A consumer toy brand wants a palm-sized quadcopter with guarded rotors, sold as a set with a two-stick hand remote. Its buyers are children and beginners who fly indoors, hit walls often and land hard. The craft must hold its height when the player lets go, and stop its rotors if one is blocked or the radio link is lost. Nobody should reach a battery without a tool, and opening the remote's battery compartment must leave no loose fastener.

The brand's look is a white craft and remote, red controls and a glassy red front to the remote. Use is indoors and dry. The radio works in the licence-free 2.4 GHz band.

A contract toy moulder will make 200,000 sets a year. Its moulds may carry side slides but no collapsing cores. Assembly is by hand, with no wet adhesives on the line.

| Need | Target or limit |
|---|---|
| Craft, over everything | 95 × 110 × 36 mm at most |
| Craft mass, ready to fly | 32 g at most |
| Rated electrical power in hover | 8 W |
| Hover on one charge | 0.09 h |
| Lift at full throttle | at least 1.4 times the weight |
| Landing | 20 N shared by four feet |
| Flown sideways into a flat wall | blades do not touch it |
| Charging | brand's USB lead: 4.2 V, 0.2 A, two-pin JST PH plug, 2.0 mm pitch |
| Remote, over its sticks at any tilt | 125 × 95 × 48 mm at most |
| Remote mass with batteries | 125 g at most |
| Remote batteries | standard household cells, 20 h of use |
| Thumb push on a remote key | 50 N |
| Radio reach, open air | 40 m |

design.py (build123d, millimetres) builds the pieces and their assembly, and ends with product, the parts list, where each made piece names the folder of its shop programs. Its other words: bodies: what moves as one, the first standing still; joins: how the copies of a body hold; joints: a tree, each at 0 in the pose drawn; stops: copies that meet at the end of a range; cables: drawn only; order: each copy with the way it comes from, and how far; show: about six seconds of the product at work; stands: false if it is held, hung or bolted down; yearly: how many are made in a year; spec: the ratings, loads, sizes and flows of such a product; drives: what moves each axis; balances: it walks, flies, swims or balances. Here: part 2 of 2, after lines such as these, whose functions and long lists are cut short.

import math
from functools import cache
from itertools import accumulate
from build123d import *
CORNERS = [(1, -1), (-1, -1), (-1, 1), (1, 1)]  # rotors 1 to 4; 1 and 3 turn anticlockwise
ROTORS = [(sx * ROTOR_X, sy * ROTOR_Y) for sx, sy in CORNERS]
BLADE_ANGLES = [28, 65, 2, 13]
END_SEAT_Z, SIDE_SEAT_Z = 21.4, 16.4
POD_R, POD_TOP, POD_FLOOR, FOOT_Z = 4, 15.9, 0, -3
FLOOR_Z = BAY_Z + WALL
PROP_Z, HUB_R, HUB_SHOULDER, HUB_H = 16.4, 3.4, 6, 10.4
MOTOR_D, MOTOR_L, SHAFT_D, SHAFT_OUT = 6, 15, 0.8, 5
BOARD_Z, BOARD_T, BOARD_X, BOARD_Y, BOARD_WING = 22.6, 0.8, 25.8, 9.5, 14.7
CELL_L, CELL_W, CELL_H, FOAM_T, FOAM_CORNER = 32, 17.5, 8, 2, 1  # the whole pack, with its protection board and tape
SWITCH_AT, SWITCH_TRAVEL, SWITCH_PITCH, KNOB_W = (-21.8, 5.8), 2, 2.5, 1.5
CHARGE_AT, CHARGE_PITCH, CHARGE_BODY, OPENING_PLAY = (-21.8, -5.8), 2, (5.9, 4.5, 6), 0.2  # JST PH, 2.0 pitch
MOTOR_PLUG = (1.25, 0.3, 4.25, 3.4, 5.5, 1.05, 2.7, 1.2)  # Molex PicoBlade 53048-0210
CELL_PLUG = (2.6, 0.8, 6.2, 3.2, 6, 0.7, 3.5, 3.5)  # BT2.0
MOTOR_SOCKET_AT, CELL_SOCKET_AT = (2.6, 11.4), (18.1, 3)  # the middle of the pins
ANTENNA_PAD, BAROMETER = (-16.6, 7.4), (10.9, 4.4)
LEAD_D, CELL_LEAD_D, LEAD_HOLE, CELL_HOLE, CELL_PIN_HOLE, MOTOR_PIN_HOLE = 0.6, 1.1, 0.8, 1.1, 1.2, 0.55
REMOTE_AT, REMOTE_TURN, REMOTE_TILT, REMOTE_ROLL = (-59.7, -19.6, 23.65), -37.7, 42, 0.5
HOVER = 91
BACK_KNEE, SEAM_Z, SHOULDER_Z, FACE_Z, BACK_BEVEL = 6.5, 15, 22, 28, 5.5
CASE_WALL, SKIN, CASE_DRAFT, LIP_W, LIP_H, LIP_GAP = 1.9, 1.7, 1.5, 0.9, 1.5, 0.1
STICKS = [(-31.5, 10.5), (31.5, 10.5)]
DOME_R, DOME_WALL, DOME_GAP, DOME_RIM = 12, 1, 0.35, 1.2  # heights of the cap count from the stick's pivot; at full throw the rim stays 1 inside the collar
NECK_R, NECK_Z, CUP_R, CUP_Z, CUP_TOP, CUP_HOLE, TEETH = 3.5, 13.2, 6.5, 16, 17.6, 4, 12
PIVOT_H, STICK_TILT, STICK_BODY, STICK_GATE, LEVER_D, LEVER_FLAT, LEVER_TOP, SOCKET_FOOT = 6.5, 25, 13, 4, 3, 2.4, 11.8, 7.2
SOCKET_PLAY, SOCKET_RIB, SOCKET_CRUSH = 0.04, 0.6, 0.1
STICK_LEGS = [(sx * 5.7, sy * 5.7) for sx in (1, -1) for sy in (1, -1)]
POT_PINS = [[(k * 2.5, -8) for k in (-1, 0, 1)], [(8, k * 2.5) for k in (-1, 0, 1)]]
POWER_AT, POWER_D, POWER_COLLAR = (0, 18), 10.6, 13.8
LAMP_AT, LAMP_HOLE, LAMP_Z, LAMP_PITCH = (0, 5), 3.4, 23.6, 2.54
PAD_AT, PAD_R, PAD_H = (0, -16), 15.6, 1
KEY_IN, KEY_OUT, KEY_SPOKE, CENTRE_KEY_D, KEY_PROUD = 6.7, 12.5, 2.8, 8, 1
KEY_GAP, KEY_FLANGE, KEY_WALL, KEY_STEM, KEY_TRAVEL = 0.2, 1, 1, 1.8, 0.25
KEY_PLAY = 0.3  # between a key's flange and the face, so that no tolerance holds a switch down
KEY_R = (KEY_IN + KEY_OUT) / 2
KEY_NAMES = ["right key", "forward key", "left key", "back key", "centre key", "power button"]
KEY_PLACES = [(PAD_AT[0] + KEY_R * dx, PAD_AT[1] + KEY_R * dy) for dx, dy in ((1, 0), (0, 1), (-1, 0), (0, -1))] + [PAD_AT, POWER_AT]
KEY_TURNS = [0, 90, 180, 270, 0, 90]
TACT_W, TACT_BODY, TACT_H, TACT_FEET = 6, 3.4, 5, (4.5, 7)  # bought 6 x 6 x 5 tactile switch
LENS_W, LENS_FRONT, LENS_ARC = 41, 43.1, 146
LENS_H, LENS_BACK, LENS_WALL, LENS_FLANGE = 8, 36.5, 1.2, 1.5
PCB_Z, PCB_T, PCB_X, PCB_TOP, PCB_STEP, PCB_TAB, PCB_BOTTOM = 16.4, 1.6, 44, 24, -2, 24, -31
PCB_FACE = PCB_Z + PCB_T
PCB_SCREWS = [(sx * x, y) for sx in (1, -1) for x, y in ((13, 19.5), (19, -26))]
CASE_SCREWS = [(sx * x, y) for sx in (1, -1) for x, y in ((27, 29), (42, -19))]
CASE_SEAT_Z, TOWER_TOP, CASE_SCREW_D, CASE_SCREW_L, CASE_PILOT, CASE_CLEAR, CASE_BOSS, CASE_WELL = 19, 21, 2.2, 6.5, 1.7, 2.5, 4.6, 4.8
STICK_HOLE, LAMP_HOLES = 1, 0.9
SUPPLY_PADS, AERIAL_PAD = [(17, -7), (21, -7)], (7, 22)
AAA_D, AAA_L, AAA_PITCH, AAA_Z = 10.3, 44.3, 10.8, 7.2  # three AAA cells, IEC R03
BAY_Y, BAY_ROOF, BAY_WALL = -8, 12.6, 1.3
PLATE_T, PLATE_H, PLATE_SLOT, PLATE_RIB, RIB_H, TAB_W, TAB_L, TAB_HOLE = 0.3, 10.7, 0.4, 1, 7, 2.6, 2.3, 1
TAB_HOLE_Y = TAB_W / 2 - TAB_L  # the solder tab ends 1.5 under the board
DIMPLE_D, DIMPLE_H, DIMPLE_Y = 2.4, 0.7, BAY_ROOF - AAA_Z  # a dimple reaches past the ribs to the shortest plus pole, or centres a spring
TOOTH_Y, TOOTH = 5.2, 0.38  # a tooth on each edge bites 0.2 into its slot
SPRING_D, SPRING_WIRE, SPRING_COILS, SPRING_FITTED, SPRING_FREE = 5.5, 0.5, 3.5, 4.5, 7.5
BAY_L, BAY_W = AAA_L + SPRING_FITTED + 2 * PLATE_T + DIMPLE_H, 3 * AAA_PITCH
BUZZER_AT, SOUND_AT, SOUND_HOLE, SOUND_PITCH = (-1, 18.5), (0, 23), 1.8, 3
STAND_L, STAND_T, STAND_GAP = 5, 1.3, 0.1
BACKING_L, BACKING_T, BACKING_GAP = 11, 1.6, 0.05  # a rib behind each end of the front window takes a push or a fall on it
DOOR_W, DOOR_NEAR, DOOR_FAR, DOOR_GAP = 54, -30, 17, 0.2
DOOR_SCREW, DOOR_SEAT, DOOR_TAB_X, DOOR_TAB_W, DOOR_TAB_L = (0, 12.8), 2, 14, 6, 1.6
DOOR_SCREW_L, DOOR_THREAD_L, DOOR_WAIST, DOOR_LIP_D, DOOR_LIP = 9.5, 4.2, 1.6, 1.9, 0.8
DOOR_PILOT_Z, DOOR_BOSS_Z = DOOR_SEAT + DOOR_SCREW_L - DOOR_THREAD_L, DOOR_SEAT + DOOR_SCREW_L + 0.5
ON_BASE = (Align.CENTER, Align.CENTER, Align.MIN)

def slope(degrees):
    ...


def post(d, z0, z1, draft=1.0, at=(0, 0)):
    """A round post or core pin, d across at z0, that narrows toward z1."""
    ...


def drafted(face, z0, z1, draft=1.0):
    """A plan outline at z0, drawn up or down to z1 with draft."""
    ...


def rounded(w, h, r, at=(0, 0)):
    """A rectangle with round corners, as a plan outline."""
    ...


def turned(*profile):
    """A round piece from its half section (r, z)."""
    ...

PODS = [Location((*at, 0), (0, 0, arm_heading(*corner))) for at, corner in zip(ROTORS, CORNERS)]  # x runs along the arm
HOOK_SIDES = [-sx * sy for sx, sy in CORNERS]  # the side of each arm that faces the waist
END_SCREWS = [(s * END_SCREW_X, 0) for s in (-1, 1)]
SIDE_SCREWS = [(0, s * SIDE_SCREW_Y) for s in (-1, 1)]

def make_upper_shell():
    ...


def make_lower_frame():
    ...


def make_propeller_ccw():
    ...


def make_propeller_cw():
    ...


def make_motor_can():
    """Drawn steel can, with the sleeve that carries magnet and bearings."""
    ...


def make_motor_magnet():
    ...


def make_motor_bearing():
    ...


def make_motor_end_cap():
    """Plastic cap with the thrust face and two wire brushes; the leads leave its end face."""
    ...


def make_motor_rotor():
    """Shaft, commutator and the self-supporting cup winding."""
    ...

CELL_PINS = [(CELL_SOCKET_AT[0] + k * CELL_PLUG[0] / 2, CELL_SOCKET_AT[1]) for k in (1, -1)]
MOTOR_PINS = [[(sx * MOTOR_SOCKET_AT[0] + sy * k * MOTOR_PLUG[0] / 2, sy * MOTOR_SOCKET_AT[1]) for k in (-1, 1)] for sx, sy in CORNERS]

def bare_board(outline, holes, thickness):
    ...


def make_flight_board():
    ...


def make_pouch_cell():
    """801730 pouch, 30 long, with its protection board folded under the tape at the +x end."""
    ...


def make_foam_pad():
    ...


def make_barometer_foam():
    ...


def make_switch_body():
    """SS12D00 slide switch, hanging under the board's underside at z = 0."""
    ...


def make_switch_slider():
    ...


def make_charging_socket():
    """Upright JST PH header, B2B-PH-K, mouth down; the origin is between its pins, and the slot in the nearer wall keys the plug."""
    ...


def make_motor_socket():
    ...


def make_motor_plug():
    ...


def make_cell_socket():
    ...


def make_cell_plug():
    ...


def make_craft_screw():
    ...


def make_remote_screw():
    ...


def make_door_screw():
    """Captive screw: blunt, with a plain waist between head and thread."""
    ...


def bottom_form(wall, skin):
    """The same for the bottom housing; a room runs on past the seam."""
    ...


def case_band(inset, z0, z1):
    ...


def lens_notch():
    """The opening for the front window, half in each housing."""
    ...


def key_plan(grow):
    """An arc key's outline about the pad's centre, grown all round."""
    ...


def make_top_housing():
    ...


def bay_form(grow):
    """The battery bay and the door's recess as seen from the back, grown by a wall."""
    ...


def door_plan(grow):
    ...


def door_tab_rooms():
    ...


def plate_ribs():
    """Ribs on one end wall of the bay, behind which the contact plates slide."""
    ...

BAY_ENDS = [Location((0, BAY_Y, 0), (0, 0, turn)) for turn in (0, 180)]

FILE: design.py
def tab_slits():
    """A notch in two corners of the bay lays a solder tab open to the iron."""
    return [end * drafted(rounded(3.2, TAB_W + 1.4, 0, (BAY_L / 2 + 0.5, AAA_PITCH)), BAY_ROOF - 0.1, BAY_ROOF + BAY_WALL + 0.1, 0) for end in BAY_ENDS]


@cache
def make_bottom_housing():
    with BuildPart() as housing:
        add(bottom_form(0, 0))
        add(case_band(LIP_W + LIP_GAP, SEAM_Z, SEAM_Z + LIP_H))
        add(bottom_form(CASE_WALL, SKIN), mode=Mode.SUBTRACT)
        add(lens_notch(), mode=Mode.SUBTRACT)
        # battery bay, the boss for the door's screw, four screw towers, and two ribs that back the front window
        backing_y = LENS_BACK - BACKING_GAP - BACKING_L / 2
        backing = [drafted(rounded(BACKING_T, BACKING_L, 0, (s * (LENS_W / 2 - 0.3), backing_y)), 0, SEAM_Z + 2, 0.6) & bottom_form(CASE_WALL / 2, SKIN / 2) for s in (1, -1)]
        add([bay_form(BAY_WALL) + post(CASE_BOSS, SKIN, DOOR_BOSS_Z, 1, DOOR_SCREW), *backing,
             *(post(CASE_WELL + 3.4, SKIN - 0.5, TOWER_TOP, 1, at) for at in CASE_SCREWS)])
        add([bay_form(0) + post(CASE_CLEAR + 0.1, SKIN, DOOR_PILOT_Z, 0.5, DOOR_SCREW) + post(CASE_PILOT, DOOR_PILOT_Z, DOOR_BOSS_Z, 0.5, DOOR_SCREW),
             *(post(CASE_WELL + 0.6, 0, CASE_SEAT_Z, 1, at) + post(CASE_CLEAR, 0, TOWER_TOP, 0, at) for at in CASE_SCREWS)], mode=Mode.SUBTRACT)
        # ribs for the contact plates, and fins between the cells
        add([*(end * plate_ribs() for end in BAY_ENDS),
             *(drafted(rounded(30, 1.2, 0, (0, BAY_Y + s * AAA_PITCH / 2)), BAY_ROOF + 0.3, BAY_ROOF - 2.8, 1) for s in (1, -1))])
        add([*door_tab_rooms(), *tab_slits()], mode=Mode.SUBTRACT)
        # a cross of ribs under each stick takes the thumb's push off the board
        add([drafted(rounded(w, h, 0, at), SKIN - 0.5, PCB_Z - STAND_GAP, 0.55) for at in STICKS for w, h in ((STAND_L, STAND_T), (STAND_T, STAND_L))])
        # the buzzer's sound holes
        with Locations(SOUND_AT):
            Cylinder(SOUND_HOLE / 2, SKIN, align=ON_BASE, mode=Mode.SUBTRACT)
            with PolarLocations(SOUND_PITCH, 6):
                Cylinder(SOUND_HOLE / 2, SKIN, align=ON_BASE, mode=Mode.SUBTRACT)
    return housing.part


@cache
def make_battery_door():
    with BuildPart() as door:
        with BuildSketch(Plane.XY.offset(0.1)):
            add(door_plan(0))
        extrude(amount=SKIN - 0.1)
        # sunk seat for the screw's head, and the lip that keeps the screw in the door
        add(post(CASE_WELL + 2.2, SKIN, DOOR_SEAT + SKIN, 1, DOOR_SCREW))
        add(post(CASE_WELL, 0, DOOR_SEAT, 1, DOOR_SCREW), mode=Mode.SUBTRACT)
        add(post(DOOR_LIP_D, 0, DOOR_SEAT + SKIN, 0, DOOR_SCREW) + post(CASE_CLEAR, DOOR_SEAT + DOOR_LIP, DOOR_SEAT + SKIN, 0, DOOR_SCREW), mode=Mode.SUBTRACT)
        # two tabs hook behind the housing's skin
        for s in (1, -1):
            with BuildSketch(Plane.YZ.offset(s * DOOR_TAB_X)):
                Polygon((DOOR_NEAR + 2, SKIN), (DOOR_NEAR + 1.2, SKIN + 1.3), (DOOR_NEAR - DOOR_TAB_L, SKIN + 1.3), (DOOR_NEAR - DOOR_TAB_L, SKIN + 0.4),
                        (DOOR_NEAR - 1, SKIN + 0.1), (DOOR_NEAR, SKIN + 0.1), (DOOR_NEAR, SKIN), align=None)
            extrude(amount=DOOR_TAB_W / 2, both=True)
        # a nail notch at the screw's end
        with Locations((DOOR_W / 4, DOOR_FAR + 2.5, 0)):
            Cylinder(4, SKIN, align=ON_BASE, mode=Mode.SUBTRACT)
    return door.part


# ---------------------------------------------------------------- remote: controls
@cache
def make_stick_cap():
    """Dome, neck and toothed thumb cup; the origin is the stick's pivot."""
    inner, boss = DOME_R - DOME_WALL, LEVER_D / 2 + 1.3
    on_ball = lambda radius, r=None, z=None: (r, math.sqrt(radius ** 2 - r ** 2)) if r else (math.sqrt(radius ** 2 - z ** 2), z)
    with BuildPart() as cap:
        with BuildSketch(Plane.XZ) as profile:
            with BuildLine():
                Polyline(on_ball(inner, r=boss + 0.1), (boss, SOCKET_FOOT), (0, SOCKET_FOOT), (0, NECK_Z), (CUP_HOLE / 2 - 0.1, NECK_Z), (CUP_HOLE / 2, CUP_Z - 0.6),
                         (CUP_HOLE / 2 + 1.2, CUP_Z + 0.5), (CUP_R - 0.9, CUP_TOP - 0.5), (CUP_R - 0.8, CUP_TOP), (CUP_R - 0.1, CUP_TOP), (CUP_R, CUP_Z),
                         (NECK_R, NECK_Z), on_ball(DOME_R, r=NECK_R))
                RadiusArc(on_ball(DOME_R, r=NECK_R), on_ball(DOME_R, z=DOME_RIM), DOME_R)
                Line(on_ball(DOME_R, z=DOME_RIM), on_ball(inner, z=DOME_RIM))
                RadiusArc(on_ball(inner, z=DOME_RIM), on_ball(inner, r=boss + 0.1), -inner)
            make_face()
        revolve(axis=Axis.Z)
        with BuildSketch(Plane.XY.offset(CUP_Z + 0.3)):
            with PolarLocations(0, TEETH):
                Polygon((3.3, -0.35), (5.4, -1), (5.4, 1), (3.3, 0.35), align=None)
        extrude(amount=CUP_TOP - CUP_Z, taper=8)
        # flatted socket with four ribs that crush on the lever; the collar over the dome keeps the cap on
        with BuildSketch(Plane.XY.offset(SOCKET_FOOT)):
            Circle(LEVER_D / 2 + SOCKET_PLAY)
            Rectangle(2 * LEVER_D, LEVER_FLAT + 2 * SOCKET_PLAY, mode=Mode.INTERSECT)
            for across, start in ((LEVER_D, 0), (LEVER_FLAT, 90)):
                with PolarLocations((across + SOCKET_RIB) / 2 - SOCKET_CRUSH, 2, start):
                    Circle(SOCKET_RIB / 2, mode=Mode.SUBTRACT)
        extrude(amount=LEVER_TOP - SOCKET_FOOT, mode=Mode.SUBTRACT)
    return cap.part


KEY_SEAT = FACE_Z - SKIN - KEY_PLAY - PCB_FACE - TACT_H  # a key's origin is the foot of its stem, on the switch's plunger
KEY_TOP = KEY_SEAT + KEY_PLAY + SKIN + PAD_H + KEY_PROUD


def key_pocket(plan):
    return Solid.make_loft([(Pos(0, 0, z) * plan(-KEY_WALL - lean)).outer_wire() for z, lean in ((KEY_SEAT - 1, 0), (KEY_TOP - 1.2, 0.05))], ruled=True)


def key_from(plan):
    """A hollow key with a flange behind the face and a stem down to its switch; plan(grow) is its outline."""
    with BuildPart(mode=Mode.PRIVATE) as key:
        loft([Pos(0, 0, KEY_SEAT) * plan(0), Pos(0, 0, KEY_TOP) * plan(-0.07)], ruled=True)
        fillet(key.edges().group_by(Axis.Z)[-1], 0.3)
        add(drafted(plan(KEY_FLANGE), KEY_SEAT - 1, KEY_SEAT, 0))
        add(key_pocket(plan), mode=Mode.SUBTRACT)
        add(post(KEY_STEM, 0, KEY_TOP - 1, -0.7))
    return key.part


def arc_plan(grow):
    return Pos(-KEY_R, 0) * key_plan(grow)


def make_arc_key():
    return key_from(arc_plan)


def centre_plan(grow):
    return Face(Wire.make_circle(CENTRE_KEY_D / 2 + grow))


def make_centre_key():
    return key_from(centre_plan)


def power_plan(grow):
    return Face(Wire.make_circle(POWER_D / 2 + grow))


def make_power_button():
    with BuildPart() as button:
        add(key_from(power_plan))
        # the sunk ring and bar that a thumb finds it by
        with BuildSketch(Plane.XY.offset(KEY_TOP)):
            Circle(3.1)
            Circle(2.5, mode=Mode.SUBTRACT)
            Polygon((0, 0), (4, -3.4), (4, 3.4), align=None, mode=Mode.SUBTRACT)
            with Locations((2, 0)):
                Rectangle(3.6, 0.6)
        extrude(amount=-0.2, mode=Mode.SUBTRACT)
    return button.part


def lens_form(inset):
    with BuildPart(mode=Mode.PRIVATE) as form:
        with BuildSketch(Plane.XZ.offset(-LENS_BACK)):
            RectangleRounded(LENS_W - 2 * inset, LENS_H - 2 * inset, 2.5 - inset)
        extrude(amount=LENS_BACK - LENS_FRONT - 1, taper=1.5)
        with Locations(Location((0, LENS_FRONT - LENS_ARC, 0), (0, 0, -90))):
            Cylinder(LENS_ARC - inset, 2 * LENS_H, mode=Mode.INTERSECT)
    return form.part


def make_front_window():
    """A hollow red lens; its flange is trapped behind the seam."""
    with BuildPart() as window:
        add(lens_form(0))
        fillet(window.faces().sort_by(Axis.Y)[-1].edges(), 0.8)
        with BuildSketch(Plane.XZ.offset(-LENS_BACK)):
            RectangleRounded(LENS_W + 2 * LENS_FLANGE, LENS_H + 2 * LENS_FLANGE, 2)
        extrude(amount=-LENS_WALL)
        add(lens_form(LENS_WALL), mode=Mode.SUBTRACT)
    return window.part


# ---------------------------------------------------------------- remote: bought units
def make_stick_frame():
    """Frame and two potentiometers of a stick module, about its pivot; the round gate stops the lever at the same tilt every way."""
    gate = 2 * (STICK_GATE * slope(STICK_TILT) + LEVER_D / 2 / math.cos(math.radians(STICK_TILT)))
    with BuildPart() as frame:
        with Locations((0, 0, -PIVOT_H)):
            Box(STICK_BODY, STICK_BODY, PIVOT_H + STICK_GATE, align=ON_BASE)
        with Locations((0, 0, -4.5)):
            Box(STICK_BODY - 1.6, STICK_BODY - 1.6, 4.5 + STICK_GATE - 0.4, align=ON_BASE, mode=Mode.SUBTRACT)
        Cylinder(gate / 2, STICK_GATE, align=ON_BASE, mode=Mode.SUBTRACT)
        for plane in (Plane.XZ, Plane.YZ):
            with BuildSketch(plane.offset(STICK_BODY / 2)):
                Circle(3.9)
                Rectangle(7.8, PIVOT_H, align=(Align.CENTER, Align.MAX))
            extrude(amount=2.6)
        with Locations(Rot(90, 0, 0)):
            Cylinder(1.03, STICK_BODY, mode=Mode.SUBTRACT)
        with Locations(*[(*at, -PIVOT_H - PCB_T - 0.8) for at in STICK_LEGS + sum(POT_PINS, [])]):
            Cylinder(0.35, PCB_T + 0.8, align=ON_BASE)
    return frame.part


def make_stick_yoke():
    with BuildPart() as yoke:
        Box(8, STICK_BODY - 1.7, 3)
        with Locations(Rot(90, 0, 0)):
            Cylinder(1, STICK_BODY - 0.1)
        Box(5.1, 8, 3, mode=Mode.SUBTRACT)
        with Locations(Rot(0, 90, 0)):
            Cylinder(0.83, 8, mode=Mode.SUBTRACT)
    return yoke.part


def make_stick_lever():
    with BuildPart() as lever:
        with Locations(Rot(0, 90, 0)):
            Cylinder(2.2, 5)
            Cylinder(0.8, 7.9)
        Cylinder(LEVER_D / 2, LEVER_TOP, align=ON_BASE)
        chamfer(lever.edges().group_by(Axis.Z)[-1], 0.3)
        with Locations((0, 0, SOCKET_FOOT - 0.5)):
            with GridLocations(0, LEVER_FLAT + 1, 1, 2):
                Box(LEVER_D, 1, LEVER_TOP, align=ON_BASE, mode=Mode.SUBTRACT)
    return lever.part


def make_tact_body():
    with BuildPart() as switch:
        Box(TACT_W, TACT_W, TACT_BODY, align=ON_BASE)
        with GridLocations(*TACT_FEET, 2, 2):
            Box(0.7, 2, 0.3, align=ON_BASE)
        with Locations((0, 0, 2 - KEY_TRAVEL)):
            Cylinder(2.3, 1 + KEY_TRAVEL, align=ON_BASE, mode=Mode.SUBTRACT)
            Cylinder(1.8, TACT_BODY, align=ON_BASE, mode=Mode.SUBTRACT)
    return switch.part


def make_tact_plunger():
    return turned((0, 2), (2.25, 2), (2.25, 3), (1.75, 3), (1.75, TACT_H), (0, TACT_H))


def make_lamp():
    """3 mm LED on long leads; its flange stands on z = 0."""
    with BuildPart() as lamp:
        Cylinder(1.9, 1, align=ON_BASE)
        Cylinder(1.5, 5.1, align=ON_BASE)
        fillet(lamp.edges().group_by(Axis.Z)[-1], 1.4)
        with Locations((0, 0, PCB_Z - 0.8 - LAMP_Z)):
            with GridLocations(LAMP_PITCH, 0, 2, 1):
                Box(0.5, 0.5, LAMP_Z - PCB_Z + 0.8, align=ON_BASE)
    return lamp.part


def make_aaa_cell():
    r = AAA_D / 2
    return turned((0, 0), (r - 0.4, 0), (r, 0.5), (r, AAA_L - 1.7), (r - 0.4, AAA_L - 1.2), (1.85, AAA_L - 1.2), (1.85, AAA_L), (0, AAA_L))


# ---------------------------------------------------------------- remote: board and contacts
def remote_outline():
    half = [(PCB_TAB - 2, PCB_BOTTOM), (PCB_TAB, PCB_BOTTOM + 2), (PCB_TAB, PCB_STEP - 6), (PCB_TAB + 6, PCB_STEP), (PCB_X - 2, PCB_STEP), (PCB_X, PCB_STEP + 2),
            (PCB_X, PCB_TOP - 5), (PCB_X - 5, PCB_TOP)]
    return half + [(-x, y) for x, y in half[::-1]]


LAMP_PINS = [(LAMP_AT[0] + s * LAMP_PITCH / 2, LAMP_AT[1]) for s in (-1, 1)]
REMOTE_HOLES = ([((x + u, y + v), STICK_HOLE) for x, y in STICKS for u, v in STICK_LEGS + sum(POT_PINS, [])] + [(at, LAMP_HOLES) for at in LAMP_PINS]
                + [(at, CELL_HOLE) for at in SUPPLY_PADS] + [(AERIAL_PAD, LEAD_HOLE)])


def make_remote_board():
    return bare_board(remote_outline(), [(at, CASE_CLEAR) for at in PCB_SCREWS] + REMOTE_HOLES, PCB_T)


def plate_outline(cells, tab):
    """A contact plate's blank as (x, y, corner radius); its edge y = 0 stands on the bay's roof."""
    half = (cells * AAA_PITCH - 1.2) / 2
    side = [(TAB_W / 2, -TAB_L, 0.8), (TAB_W / 2, 0, 0.3)] * tab + [(half, 0, 0.6), (half, TOOTH_Y - 1.4, 0.3), (half + TOOTH, TOOTH_Y, 0.15), (half, TOOTH_Y + 0.4, 0.15), (half, PLATE_H, 0.6)]
    return side + [(-x, y, r) for x, y, r in side[::-1]]


def dimple_places(cells):
    return [((k - (cells - 1) / 2) * AAA_PITCH, DIMPLE_Y) for k in range(cells)]


def contact_plate(cells, tab):
    with BuildPart(mode=Mode.PRIVATE) as plate:
        with BuildSketch() as blank:
            corners = plate_outline(cells, tab)
            Polygon(*[(x, y) for x, y, _ in corners], align=None)
            for x, y, radius in corners:
                fillet(blank.vertices().sort_by_distance((x, y, 0))[0], radius)
            if tab:
                with Locations((0, TAB_HOLE_Y)):
                    Circle(TAB_HOLE / 2, mode=Mode.SUBTRACT)
        extrude(amount=PLATE_T)
        for z, mode in ((PLATE_T, Mode.ADD), (0, Mode.SUBTRACT)):
            with Locations(*[(*at, z) for at in dimple_places(cells)]):
                Cone(DIMPLE_D / 2 + DIMPLE_H, DIMPLE_D / 2, DIMPLE_H, align=ON_BASE, mode=mode)
    return plate.part


def make_link_plate():
    return contact_plate(2, False)


def make_end_plate():
    return contact_plate(1, True)


def make_cell_spring():
    r = SPRING_D / 2
    return turned((r - SPRING_WIRE, 0), (r, 0), (r, SPRING_FITTED), (r - SPRING_WIRE, SPRING_FITTED))


# ---------------------------------------------------------------- places
CRAFT = Pos(0, 0, HOVER)
REMOTE = Pos(*REMOTE_AT) * Rot(0, 0, REMOTE_TURN) * Rot(REMOTE_TILT, 0, 0) * Rot(0, 0, REMOTE_ROLL)
MOTORS = [CRAFT * pod * Pos(0, 0, POD_FLOOR) for pod in PODS]
MOTOR_SOCKETS = [CRAFT * Location((sx * MOTOR_SOCKET_AT[0], sy * MOTOR_SOCKET_AT[1], BOARD_Z), (0, 180, 90 - 90 * sy)) for sx, sy in CORNERS]  # under the wings, mouths outward
CELL_SOCKET = CRAFT * Location((*CELL_SOCKET_AT, BOARD_Z + BOARD_T), (0, 0, 180))
SWITCH = CRAFT * Location((*SWITCH_AT, BOARD_Z), (0, 0, -90))
PROPELLERS = [CRAFT * Location((*at, PROP_Z), (0, 0, angle)) for at, angle in zip(ROTORS, BLADE_ANGLES)]
PIVOTS = [REMOTE * Pos(*at, PCB_FACE + PIVOT_H) for at in STICKS]
TACTS = [REMOTE * Location((*at, PCB_FACE), (0, 0, turn)) for at, turn in zip(KEY_PLACES, KEY_TURNS)]
KEYS = [place * Pos(0, 0, TACT_H) for place in TACTS]
HEAD_DOWN = Rot(180, 0, 0)


def on_end_wall(end, y):
    """A contact plate's place: its edge on the bay's roof, its back on the end wall."""
    return REMOTE * BAY_ENDS[end] * Plane((BAY_L / 2, y, BAY_ROOF), x_dir=(0, 1, 0), z_dir=(-1, 0, 0)).location


# each cell's minus end bears on a spring: the three lie in series from the right end plate to the left one
SPRINGS = [on_end_wall(end, y) * Pos(0, DIMPLE_Y, PLATE_T) for end, y in ((0, AAA_PITCH), (1, 0), (0, -AAA_PITCH))]


def spot(place, x=0, y=0, z=0):
    return [round(v, 4) for v in (place * Pos(x, y, z)).position]


def way(place, x=0, y=0, z=0):
    return [round(b - a, 4) for a, b in zip(spot(place), spot(place, x, y, z))]


if __name__ == "__main__":
    propeller_ccw, propeller_cw = make_propeller_ccw(), make_propeller_cw()
    can, magnet, bearing, end_cap, rotor = make_motor_can(), make_motor_magnet(), make_motor_bearing(), make_motor_end_cap(), make_motor_rotor()
    craft_screw, remote_screw, pad = make_craft_screw(), make_remote_screw(), make_foam_pad()
    motor_socket, motor_plug = make_motor_socket(), make_motor_plug()
    stick_frame, stick_yoke, stick_lever, stick_cap = make_stick_frame(), make_stick_yoke(), make_stick_lever(), make_stick_cap()
    tact_body, tact_plunger, arc_key = make_tact_body(), make_tact_plunger(), make_arc_key()
    link_plate, end_plate, cell_spring, aaa_cell = make_link_plate(), make_end_plate(), make_cell_spring(), make_aaa_cell()
    assembly = Compound(children=[
        CRAFT * make_lower_frame(),  # Lower frame-1
        CRAFT * make_upper_shell(),  # Upper shell-1
        *[place * can for place in MOTORS],  # Motor can
        *[place * magnet for place in MOTORS],  # Motor magnet
        *[place * Pos(0, 0, z) * bearing for place in MOTORS for z in (3.6, MOTOR_L - 1.4)],  # Motor bearing
        *[place * end_cap for place in MOTORS],  # Motor end cap
        *[place * rotor for place in MOTORS],  # Motor rotor
        *[place * propeller_ccw for place in PROPELLERS[0::2]],  # Anticlockwise propeller
        *[place * propeller_cw for place in PROPELLERS[1::2]],  # Clockwise propeller
        CRAFT * Pos(0, 0, BOARD_Z) * make_flight_board(),  # Flight board-1
        CRAFT * Pos(0, 0, FLOOR_Z) * make_pouch_cell(),  # Pouch cell-1
        CRAFT * Pos(0, 0, FLOOR_Z + CELL_H) * pad,  # Foam pad-1
        CRAFT * Pos(*BAROMETER, BOARD_Z + BOARD_T + FOAM_T) * Rot(0, 0, 90) * pad,  # Foam pad-2
        CRAFT * Pos(*BAROMETER, BOARD_Z + BOARD_T) * make_barometer_foam(),  # Barometer foam-1
        SWITCH * make_switch_body(),  # Slide switch body-1
        SWITCH * Pos(0, -SWITCH_TRAVEL / 2) * make_switch_slider(),  # Slide switch knob-1
        CRAFT * Pos(*CHARGE_AT, BOARD_Z) * make_charging_socket(),  # Charging socket-1
        *[place * motor_socket for place in MOTOR_SOCKETS],  # Motor socket
        *[place * motor_plug for place in MOTOR_SOCKETS],  # Motor plug
        CELL_SOCKET * make_cell_socket(),  # Cell socket-1
        CELL_SOCKET * make_cell_plug(),  # Cell plug-1
        *[CRAFT * Pos(*at, z) * HEAD_DOWN * craft_screw for places, z in ((END_SCREWS, END_SEAT_Z), (SIDE_SCREWS, SIDE_SEAT_Z)) for at in places],  # Craft screw
        REMOTE * make_bottom_housing(),  # Bottom housing-1
        REMOTE * make_top_housing(),  # Top housing-1
        REMOTE * make_battery_door(),  # Battery door-1
        REMOTE * Pos(0, 0, SEAM_Z) * make_front_window(),  # Front window-1
        REMOTE * Pos(0, 0, PCB_Z) * make_remote_board(),  # Remote board-1
        REMOTE * Pos(*LAMP_AT, LAMP_Z) * make_lamp(),  # Lamp-1
        *[place * stick_frame for place in PIVOTS],  # Stick frame
        *[place * stick_yoke for place in PIVOTS],  # Stick yoke
        *[place * stick_lever for place in PIVOTS],  # Stick lever
        *[place * stick_cap for place in PIVOTS],  # Stick cap
        *[place * tact_body for place in TACTS],  # Tactile switch body
        *[place * tact_plunger for place in TACTS],  # Tactile switch plunger
        *[place * arc_key for place in KEYS[:4]],  # Arc key
        KEYS[4] * make_centre_key(),  # Centre key-1
        KEYS[5] * make_power_button(),  # Power button-1
        *[on_end_wall(end, -AAA_PITCH / 2) * link_plate for end in (0, 1)],  # Link plate
        *[on_end_wall(end, AAA_PITCH) * end_plate for end in (0, 1)],  # End plate
        *[place * cell_spring for place in SPRINGS],  # Cell spring
        *[place * Pos(0, 0, SPRING_FITTED) * aaa_cell for place in SPRINGS],  # AAA cell
        *[REMOTE * Pos(*at, PCB_Z) * HEAD_DOWN * remote_screw for at in PCB_SCREWS],  # Remote screw
        *[REMOTE * Pos(*at, CASE_SEAT_Z) * HEAD_DOWN * remote_screw for at in CASE_SCREWS],  # Remote screw
        REMOTE * Pos(*DOOR_SCREW, DOOR_SEAT) * HEAD_DOWN * make_door_screw(),  # Door screw-1
    ])


# ---------------------------------------------------------------- product
def copies(piece, *numbers):
    return [f"{piece}-{n}" for n in numbers]


def made(folder, material, finish):
    return {"folder": folder, "material": material, "finish": finish}


def bought(name, material, finish, grams):
    return {"bought": name, "material": material, "finish": finish, "grams": grams}


def lead(d, colour, place, points, ends=None):
    """A wire through these points of the craft or the remote, heading at each from the one before toward the one after; ends: its first and last heading."""
    points = [spot(place, *p) for p in points]
    ahead = [Vector(b) - Vector(a) for a, b in zip(points[:1] + points[:-1], points[1:] + points[-1:])]
    if ends:
        ahead[0], ahead[-1] = (Vector(way(place, *heading)) for heading in ends)
    return {"d": d, "finish": f"{colour} plastic", "through": [["frame", list(p), [round(v, 3) for v in w.normalized()]] for p, w in zip(points, ahead)]}


def plug_back(sizes):
    """How far from its pins, and how high over the board, the leads leave a plug."""
    _, _, _, high, length, back, _, grip = sizes
    return length - back + grip, high / 2


# A motor's leads to the inner and the outer pin of its socket (r, toward the waist, z): out of the foot's trough, up the pod, over the arm and down behind its hook,
# along the groove and up through the deck.
ARM_WAYS = [[(-0.3, 0.4, 0), (-0.3, -0.2, -1.3), (-0.3, -1.5, -1.9), (-0.3, -2.9, -1.3), (-0.3, -3.7, 0.1), (0.5, -3.9, 3.6), (1.7, -4.2, 7), (3.7, -2.8, 10.8),
             (4.9, -1.7, 13), (5.8, 0.2, 14.2), (6.9, 1.6, 13.4), (7.6, 1.9, 11.4), (8.4, 1.7, 9.8), (9.6, 0.8, 9.1), (11.4, 0, 9.7), (12.6, 0, 12.2),
             (14, 0, 13.1), (16.5, 0, 14), (18.7, -0.1, 14.4), (20.3, 0.4, 14.9), (21.1, 1.5, 16.1), (21.1, 1.9, 17.9)],
            [(0.4, 0.4, 0), (0.4, -0.2, -1.3), (0.4, -1.5, -1.9), (0.4, -2.9, -1.3), (0.4, -3.7, 0.1), (1.2, -3.7, 3.6), (2.3, -3.8, 7), (4.3, -2.4, 10.6),
             (5.6, -1.7, 13.2), (6.6, 0, 14.5), (7.7, 1.5, 13.9), (8.2, 2.1, 11.5), (8.9, 1.9, 10.1), (10.1, 0.8, 9.7), (11.1, 0, 10.6), (12.1, 0, 12.8),
             (14, 0, 13.8), (16.5, 0, 14.7), (18.5, -0.1, 15.5), (20.9, 0.2, 15.4), (22.2, 1.5, 16.2), (22.3, 2.1, 18)]]
SPARE_LOOPS = [[(6.2, 17.1, 19.1), (5.2, 19.2, 19.6), (3.6, 19.8, 20.3), (2.2, 18.7, 20.8)], [(6.7, 15.3, 20.5), (6.7, 16.8, 21.9), (5.6, 18.2, 22), (4, 18.3, 21.4)]]
CELL_WAYS = [[(19.6, -8.1, 24.1), (20.3, -9, 21.9), (21.1, -8.1, 19.8), (21.4, -5.8, 18.9), (20.5, -2.7, 19.4), (18.3, -1, 19.5), (CELL_L / 2, -0.7, 19.5)],
             [(17.1, -8.2, 24), (18.1, -9.2, 22), (19.3, -8.5, 20.1), (20, -6.4, 19), (19.4, -3.9, 19), (17.9, -2.5, 19.3), (CELL_L / 2, -2.1, 19.5)]]


def motor_lead(k, minus):
    """From the end cap along the arm, and through a loop of spare lead above the deck into its plug."""
    (sx, sy), (x, y), (back, high) = CORNERS[k], MOTOR_PINS[k][minus], plug_back(MOTOR_PLUG)
    outer = abs(x) > MOTOR_SOCKET_AT[0]
    points = [spot(PODS[k], r, HOOK_SIDES[k] * s, z) for r, s, z in ARM_WAYS[outer]] + [(sx * u, sy * v, z) for u, v, z in SPARE_LOOPS[outer]]
    return lead(LEAD_D, (("red", "blue"), ("white", "black"))[k % 2][minus], CRAFT, points + [(x, y + sy * back, BOARD_Z - high)], (DOWN, (0, -sy, 0)))


def cell_lead(minus):
    """From the plug round the board's notch and back over the deck to the pack."""
    (x, y), (back, high) = CELL_PINS[minus], plug_back(CELL_PLUG)
    return lead(CELL_LEAD_D, ("red", "black")[minus], CRAFT, [(x, y - back, BOARD_Z + BOARD_T + high), *CELL_WAYS[minus]], ((0, -1, 0), (-1, 0, 0)))


def supply_lead(colour, side, loop, pad):
    """From an end plate's tab out into the grip, and back in a loop between the bay's roof and the board, to its pad."""
    y = BAY_Y + side * AAA_PITCH
    return lead(1, colour, REMOTE, [(side * TAB_X, y, TAB_Z), (side * (TAB_X + 4), y, TAB_Z - 0.3), *((*at, WIRE_Z) for at in loop), (*pad, PCB_Z)])


MOTOR = "coreless DC motor 0615, 3.7 V, 14000 rpm/V, 1.4 ohm, 1.25 A, 0.8 shaft"
STICK = "joystick module 16 mm, 2 x 10k, spring-centred, round gate"
TACT = "tactile switch 6 x 6 x 5, 1.6 N"
SLIDE = "slide switch SS12D00, 0.5 A"
PROPELLER_COPIES = ["Anticlockwise propeller-1", "Clockwise propeller-1", "Anticlockwise propeller-2", "Clockwise propeller-2"]
KEY_COPIES = copies("Arc key", 1, 2, 3, 4) + ["Centre key-1", "Power button-1"]
STICK_AXES = [("left", "yaw", "height"), ("right", "roll", "pitch")]
RED, WHITE, IVORY = "#d9262c plastic", "#f4f4f4 plastic", "#efe9d8 plastic"
UP, DOWN, FRONT, BACK = [0, 0, 1], [0, 0, -1], way(REMOTE, z=1), way(REMOTE, z=-1)
TAB_X, TAB_Z, WIRE_Z = BAY_L / 2, BAY_ROOF - TAB_HOLE_Y, BAY_ROOF + BAY_WALL + 0.7

pieces = {
    "Lower frame": made("lower_frame", "PP", WHITE),
    "Upper shell": made("upper_shell", "PP", WHITE),
    "Anticlockwise propeller": made("propeller_ccw", "PA6", "black plastic"),
    "Clockwise propeller": made("propeller_cw", "PA6", "black plastic"),
    "Motor can": bought(MOTOR, "steel DC01", "nickel steel", 0.5),
    "Motor magnet": bought(MOTOR, "NdFeB", "dark grey steel", 0.78),
    "Motor bearing": bought(MOTOR, "sintered bronze", "bronze", 0.01),
    "Motor end cap": bought(MOTOR, "PBT-GF30", "black plastic", 0.05),
    "Motor rotor": bought(MOTOR, "copper", "copper", 0.4),
    "Flight board": made("flight_board", "FR4", "green"),
    "Pouch cell": bought("lithium-polymer cell 801730, 3.7 V 270 mAh 30C (60C for 10 s), with protection board and thermistor", "aluminium laminate", "aluminium", 7.4),
    "Foam pad": made("foam_pad", "foam", "black foam"),
    "Barometer foam": made("barometer_foam", "foam", "black foam"),
    "Slide switch body": bought(SLIDE, "steel DC01", "nickel steel", 0.25),
    "Slide switch knob": bought(SLIDE, "acetal (POM)", "black plastic", 0.04),
    "Charging socket": bought("socket JST PH, 2 pins, 2.0 pitch, 2 A", "PA6", IVORY, 0.11),
    "Motor socket": bought("socket PicoBlade, 2 pins, 1.25 pitch, right-angle, 2 A", "PA6", IVORY, 0.06),
    "Motor plug": bought("plug PicoBlade, 2 pins, 1.25 pitch, 2 A, crimped to the motor's leads", "PA6", IVORY, 0.03),
    "Cell socket": bought("socket BT2.0, 2 pins, right-angle, 9 A", "PA6", IVORY, 0.17),
    "Cell plug": bought("plug BT2.0, 2 pins, 9 A, on the cell's leads", "PA6", IVORY, 0.15),
    "Craft screw": {"bought": "TAPPING 1.4x5"},
    "Bottom housing": made("bottom_housing", "ABS", WHITE),
    "Top housing": made("top_housing", "ABS", WHITE),
    "Battery door": made("battery_door", "ABS", WHITE),
    "Front window": made("front_window", "PC", "#b3141c plastic"),
    "Remote board": made("remote_board", "FR4", "green"),
    "Lamp": bought("red LED 3 mm, 2 V 20 mA, on long leads", "epoxy", "#8c1016 plastic", 0.15),
    "Stick frame": bought(STICK, "steel DC01", "nickel steel", 3.6),
    "Stick yoke": bought(STICK, "acetal (POM)", "black plastic", 0.2),
    "Stick lever": bought(STICK, "acetal (POM)", "black plastic", 0.2),
    "Stick cap": made("stick_cap", "ABS", RED),
    "Tactile switch body": bought(TACT, "PA6", "black plastic", 0.2),
    "Tactile switch plunger": bought(TACT, "PA6", "black plastic", 0.04),
    "Arc key": made("arc_key", "ABS", RED),
    "Centre key": made("centre_key", "ABS", RED),
    "Power button": made("power_button", "ABS", RED),
    "Link plate": made("link_plate", "steel DC01", "nickel steel"),

    "End plate": made("end_plate", "steel DC01", "nickel steel"),
    "Cell spring": made("cell_spring", "spring steel", "nickel steel"),
    "AAA cell": {"bought": "CELL AAA", "grams": 11.3},
    "Remote screw": {"bought": "TAPPING 2.2x6.5"},
    "Door screw": {**bought("captive pan-head screw for plastics 2.2 x 9.5, waisted", "cold-heading steel C10C", "zinc steel", 0.35),
                   "threads": [{"male": True, "d": CASE_SCREW_D, "pitch": -0.8, "from": [0, 0, DOOR_THREAD_L - DOOR_SCREW_L], "to": [0, 0, -DOOR_SCREW_L]}]},
}

bodies, joints, stops, drives = {"frame": ["Lower frame-1"]}, [], [], []
# Each ring springs outward over the tips of its two struts and catches them in its eyes; four screws hold the body.
joins = [["Upper shell-1", "Lower frame-1", "snap"], ["Foam pad-1", "Pouch cell-1", "glue"], ["Barometer foam-1", "Flight board-1", "glue"], ["Foam pad-2", "Barometer foam-1", "glue"],
         ["Slide switch body-1", "Flight board-1", "solder"], ["Charging socket-1", "Flight board-1", "solder"], ["Lamp-1", "Remote board-1", "solder"],
         ["Cell spring-1", "End plate-1", "solder"], ["Cell spring-2", "Link plate-2", "solder"], ["Cell spring-3", "Link plate-1", "solder"]]
for plug, socket in [("Cell plug-1", "Cell socket-1"), *((f"Motor plug-{n}", f"Motor socket-{n}") for n in (1, 2, 3, 4))]:
    joins += [[socket, "Flight board-1", "solder"], [plug, socket, "press"]]
joins += [[plate, "Bottom housing-1", "press"] for plate in copies("Link plate", 1, 2) + copies("End plate", 1, 2)]  # by their teeth

# Direct drive. The motor gives 0.68 mN m an ampere above 0.05 A, through 1.5 ohm with its transistor and shunt.
#   A propeller asks 0.45 mN m for 6.5 g at 20,000 rpm.
#   Hover, 30.2 g: 21,600 rpm, 0.52 mN m, 0.82 A at 75% duty. Full throttle at 3.7 V: 26,500 rpm, 0.79 mN m, 1.2 A and 11.4 g a rotor, 1.5 times the weight.
#   The controller holds each motor under 1.8 A (the peak) and 30,000 rpm; free, it would run at 52,000.
for n, (at, propeller) in enumerate(zip(ROTORS, PROPELLER_COPIES), 1):
    name = f"rotor {n}"
    bodies[name] = [f"Motor rotor-{n}", propeller]
    joints.append({"name": name, "type": "hinge", "on": "frame", "moves": name, "at": spot(CRAFT, *at, PROP_Z), "axis": UP})
    drives.append({"joint": name, "by": [f"Motor can-{n}", f"Motor rotor-{n}"], "rated": 0.0008, "peak": 0.0012, "speed": 180000})
    joins += [[f"Motor can-{n}", "Lower frame-1", "press"], [propeller, f"Motor rotor-{n}", "press"]]

bodies["craft switch"] = ["Slide switch knob-1"]
joints.append({"name": "craft switch", "type": "slide", "on": "frame", "moves": "craft switch", "at": spot(SWITCH, z=-2), "axis": way(SWITCH, y=1),
               "range": [0, SWITCH_TRAVEL], "holds_by": ["Slide switch knob-1", "Slide switch body-1"]})
stops += [{"joint": "craft switch", "at": end, "between": ["Slide switch knob-1", "Slide switch body-1"]} for end in (0, SWITCH_TRAVEL)]

for n, (place, (hand, sideways, lengthways)) in enumerate(zip(PIVOTS, STICK_AXES), 1):
    frame, yoke, lever, cap = (f"Stick {part}-{n}" for part in ("frame", "yoke", "lever", "cap"))
    bodies[f"{hand} yoke"], bodies[f"{hand} stick"] = [yoke], [lever, cap]
    joins += [[frame, "Remote board-1", "solder"], [cap, lever, "press"]]
    for name, on, moves, axis, pair in ((sideways, "frame", f"{hand} yoke", way(place, y=1), [yoke, frame]), (lengthways, f"{hand} yoke", f"{hand} stick", way(place, x=-1), [lever, yoke])):
        joints.append({"name": name, "type": "hinge", "on": on, "moves": moves, "at": spot(place), "axis": axis, "range": [-STICK_TILT, STICK_TILT], "holds_by": pair})
        stops += [{"joint": name, "at": end, "between": [lever, frame]} for end in (-STICK_TILT, STICK_TILT)]

for n, (name, key, place) in enumerate(zip(KEY_NAMES, KEY_COPIES, KEYS), 1):
    pair = [f"Tactile switch plunger-{n}", f"Tactile switch body-{n}"]
    bodies[name] = [key, pair[0]]
    joins.append([pair[1], "Remote board-1", "solder"])
    joints.append({"name": name, "type": "slide", "on": "frame", "moves": name, "at": spot(place), "axis": BACK, "range": [0, KEY_TRAVEL], "holds_by": pair})
    stops += [{"joint": name, "at": end, "between": pair} for end in (0, KEY_TRAVEL)]


def put(what, side=UP, travel=30):
    return {"put": what if isinstance(what, list) else [what], "from": side, "travel": travel}


def motor_parts(n):
    return [f"Motor {part}-{n}" for part in ("can", "magnet", "end cap", "rotor")] + copies("Motor bearing", 2 * n - 1, 2 * n)


order = [
    {"put": ["Lower frame-1"]},
    # plug and leads go down the bore first and out by a window, and are drawn after as the motor is pressed home
    *[put(motor_parts(n)) for n in (1, 2, 3, 4)],
    put("Pouch cell-1"), put("Foam pad-1"),
    {"group": "flight electronics", "steps": [{"put": ["Flight board-1"]}, put(["Slide switch body-1", "Slide switch knob-1"], DOWN), put("Charging socket-1", DOWN),
                                              put(copies("Motor socket", 1, 2, 3, 4), DOWN), put("Cell socket-1"), put("Barometer foam-1"), put("Foam pad-2")]},
    put("@flight electronics"),
    *[put(f"Motor plug-{n}", way(place, y=1), 5) for n, place in enumerate(MOTOR_SOCKETS, 1)],  # then the leads are laid into slot, groove and hook
    put("Cell plug-1", way(CELL_SOCKET, y=1), 5),  # last, with the switch off
    put("Upper shell-1"), put(copies("Craft screw", 1, 2, 3, 4), DOWN), put(PROPELLER_COPIES),
    {"group": "remote electronics", "steps": [
        {"put": ["Remote board-1"]}, *[put([f"Tactile switch body-{n}", f"Tactile switch plunger-{n}"], FRONT) for n in range(1, 7)], put("Lamp-1", FRONT),
        *[put([f"Stick {part}-{n}" for part in ("frame", "yoke", "lever")], FRONT) for n in (1, 2)], put(copies("Stick cap", 1, 2), FRONT)]},
    {"group": "remote face", "steps": [{"put": ["Top housing-1"]}, put(KEY_COPIES, BACK), put("@remote electronics", BACK, 40), put(copies("Remote screw", 1, 2, 3, 4), BACK)]},
    *[{"group": name, "steps": [{"put": [plate]}, put(spring, way(REMOTE, x=inward), 10)]} for name, plate, spring, inward in
      (("minus contact", "End plate-1", "Cell spring-1", -1), ("left link", "Link plate-2", "Cell spring-2", 1), ("right link", "Link plate-1", "Cell spring-3", -1))],
    {"group": "remote", "steps": [
        {"put": ["Bottom housing-1"]}, put("End plate-2", BACK), put("@minus contact", BACK), put("@left link", BACK), put("@right link", BACK),
        put("Front window-1", FRONT), put("@remote face", FRONT, 40), put(copies("Remote screw", 5, 6, 7, 8), BACK, 40), put(copies("AAA cell", 1, 2, 3), BACK),
        {"put": ["Battery door-1"], "turn": {"at": spot(REMOTE, 0, DOOR_NEAR, 0.1), "axis": way(REMOTE, x=-1), "angle": 15}, "path": [way(REMOTE, y=1.8, z=-0.4), way(REMOTE, z=-20)]},
        put("Door screw-1", BACK)]},
    put("@remote", DOWN, 60),
]

# Craft rails
#   CELL: pouch cell, 3.7 V, 8 A steady and 16 A for 10 s; its protection board cuts off on a short, low voltage and heat. Two 1.1 mm leads end in a keyed 9 A plug.
#   The charging socket hangs on CELL behind the resettable fuse F1 (0.35 A). The USB lead, which holds the charger (4.2 V, 0.2 A), is an accessory
#   VBAT: the motors, behind Q5 (35 A); 2.5 A in hover, 4.9 A at full throttle, 7.2 A at most. VSW: regulator and blue nose lamps, behind Q7, 85 mA.
#   The slide switch works both gates and carries 40 microamperes: off, motors and logic are dead.
#   +3V0: regulator U5, 3.0 V, 60 mA; controller U1, gyroscope U2, radio U3, barometer U4 and the red tail lamps.
#   Rotors 1 to 4: low-side transistors Q1 to Q4 (5 A each) with freewheel diodes; two 0.6 mm leads along each arm to a keyed 2 A plug.
#   No brakes, no encoders. A 50 milliohm shunt under each transistor gives the controller that motor's current: it limits at 1.8 A,
#   and stops all four after 0.3 s there (a blocked rotor) or on a lost link.
# Remote rails
#   VBAT: three AAA cells, 4.5 V, 35 mA, 140 mA with the buzzer; two wires from the end plates to the board, then diode D3 and fuse F1.
#   +3V3: regulator U3; controller U1, radio U2, sticks, keys, lamp and buzzer.
cables = [
    *[motor_lead(k, minus) for k in range(4) for minus in (0, 1)],
    cell_lead(0), cell_lead(1),
    # wire aerials, a quarter wave long, each with one free end
    lead(0.6, "white", CRAFT, [(*ANTENNA_PAD, BOARD_Z + BOARD_T), (ANTENNA_PAD[0] + 0.6, ANTENNA_PAD[1], 25.2), (ANTENNA_PAD[0] + 3.5, 7.2, 26.4), (-4, 6.8, 26.8), (3, 4.5, 27), (5.5, -1, 27), (5.5, -4, 27)]),
    lead(0.8, "white", REMOTE, [(*AERIAL_PAD, PCB_FACE), (AERIAL_PAD[0], AERIAL_PAD[1] + 0.6, 20.5), (AERIAL_PAD[0] - 1, 27, 22), (0, 30, 22), (-16, 30, 22)]),
    # plus and minus, 70 to 80 long so that the housings open like a book
    supply_lead("red", -1, [(-34, -14), (-31, -7), (-22, -6), (-14, -13), (-6, -20), (4, -19), (9, -12), (13.5, -7.5)], SUPPLY_PADS[0]),
    supply_lead("black", 1, [(36, -1.5), (44, -1), (48, -6), (44, -10.5), (36, -12), (32, -19), (26, -21), (21.5, -16), (21, -10.5)], SUPPLY_PADS[1]),
]


def rotors(*turns):
    """Each rotor so many turns on from rest, in its own direction."""
    return {f"rotor {n}": 360 * turn * (1 if n % 2 else -1) for n, turn in enumerate(turns, 1)}


product = {
    "name": "Mini guarded quadcopter with remote",
    "yearly": 200000,
    "pieces": pieces, "bodies": bodies, "joins": joins, "joints": joints, "stops": stops, "drives": drives, "order": order, "cables": cables,
    "balances": True,
    "stands": False,
    "show": [
        {"light": True, "seconds": 0.3},
        {"move": {"height": STICK_TILT, **rotors(3, 3, 3, 3)}, "seconds": 1.5, "steady": True},  # climb
        {"move": {"height": 0, "pitch": STICK_TILT, **rotors(7, 6, 6, 7)}, "seconds": 1.2, "steady": True},  # forward: the tail pair runs faster
        {"move": {"pitch": 0, "roll": STICK_TILT, **rotors(11, 10, 9, 10)}, "seconds": 1.2, "steady": True},  # to the right: the left pair runs faster
        {"move": {"roll": 0, "yaw": STICK_TILT, **rotors(15, 13, 13, 13)}, "seconds": 1.2, "steady": True},  # turn right: the anticlockwise pair runs faster
        {"move": {"yaw": 0, "centre key": KEY_TRAVEL, **rotors(16, 14, 14, 14)}, "seconds": 0.8},  # land
        {"move": {"centre key": 0}, "seconds": 0.3},
    ],
    # grams: an estimate, 30 for the craft, 75 for the remote and 34 for its three cells
    # watts and hours: the craft in hover; loads: a thumb's full push on a key, and a landing of 20 N on four feet
    "spec": {"grams": 139, "volts": 3.7, "watts": 9.4, "run_hours": 0.09,
             "loads": [{"on": "Centre key-1", "newtons": 50, "way": BACK},
                       {"on": "Lower frame-1", "newtons": 5, "way": UP, "at": spot(CRAFT, *ROTORS[0], FOOT_Z)}]},
}
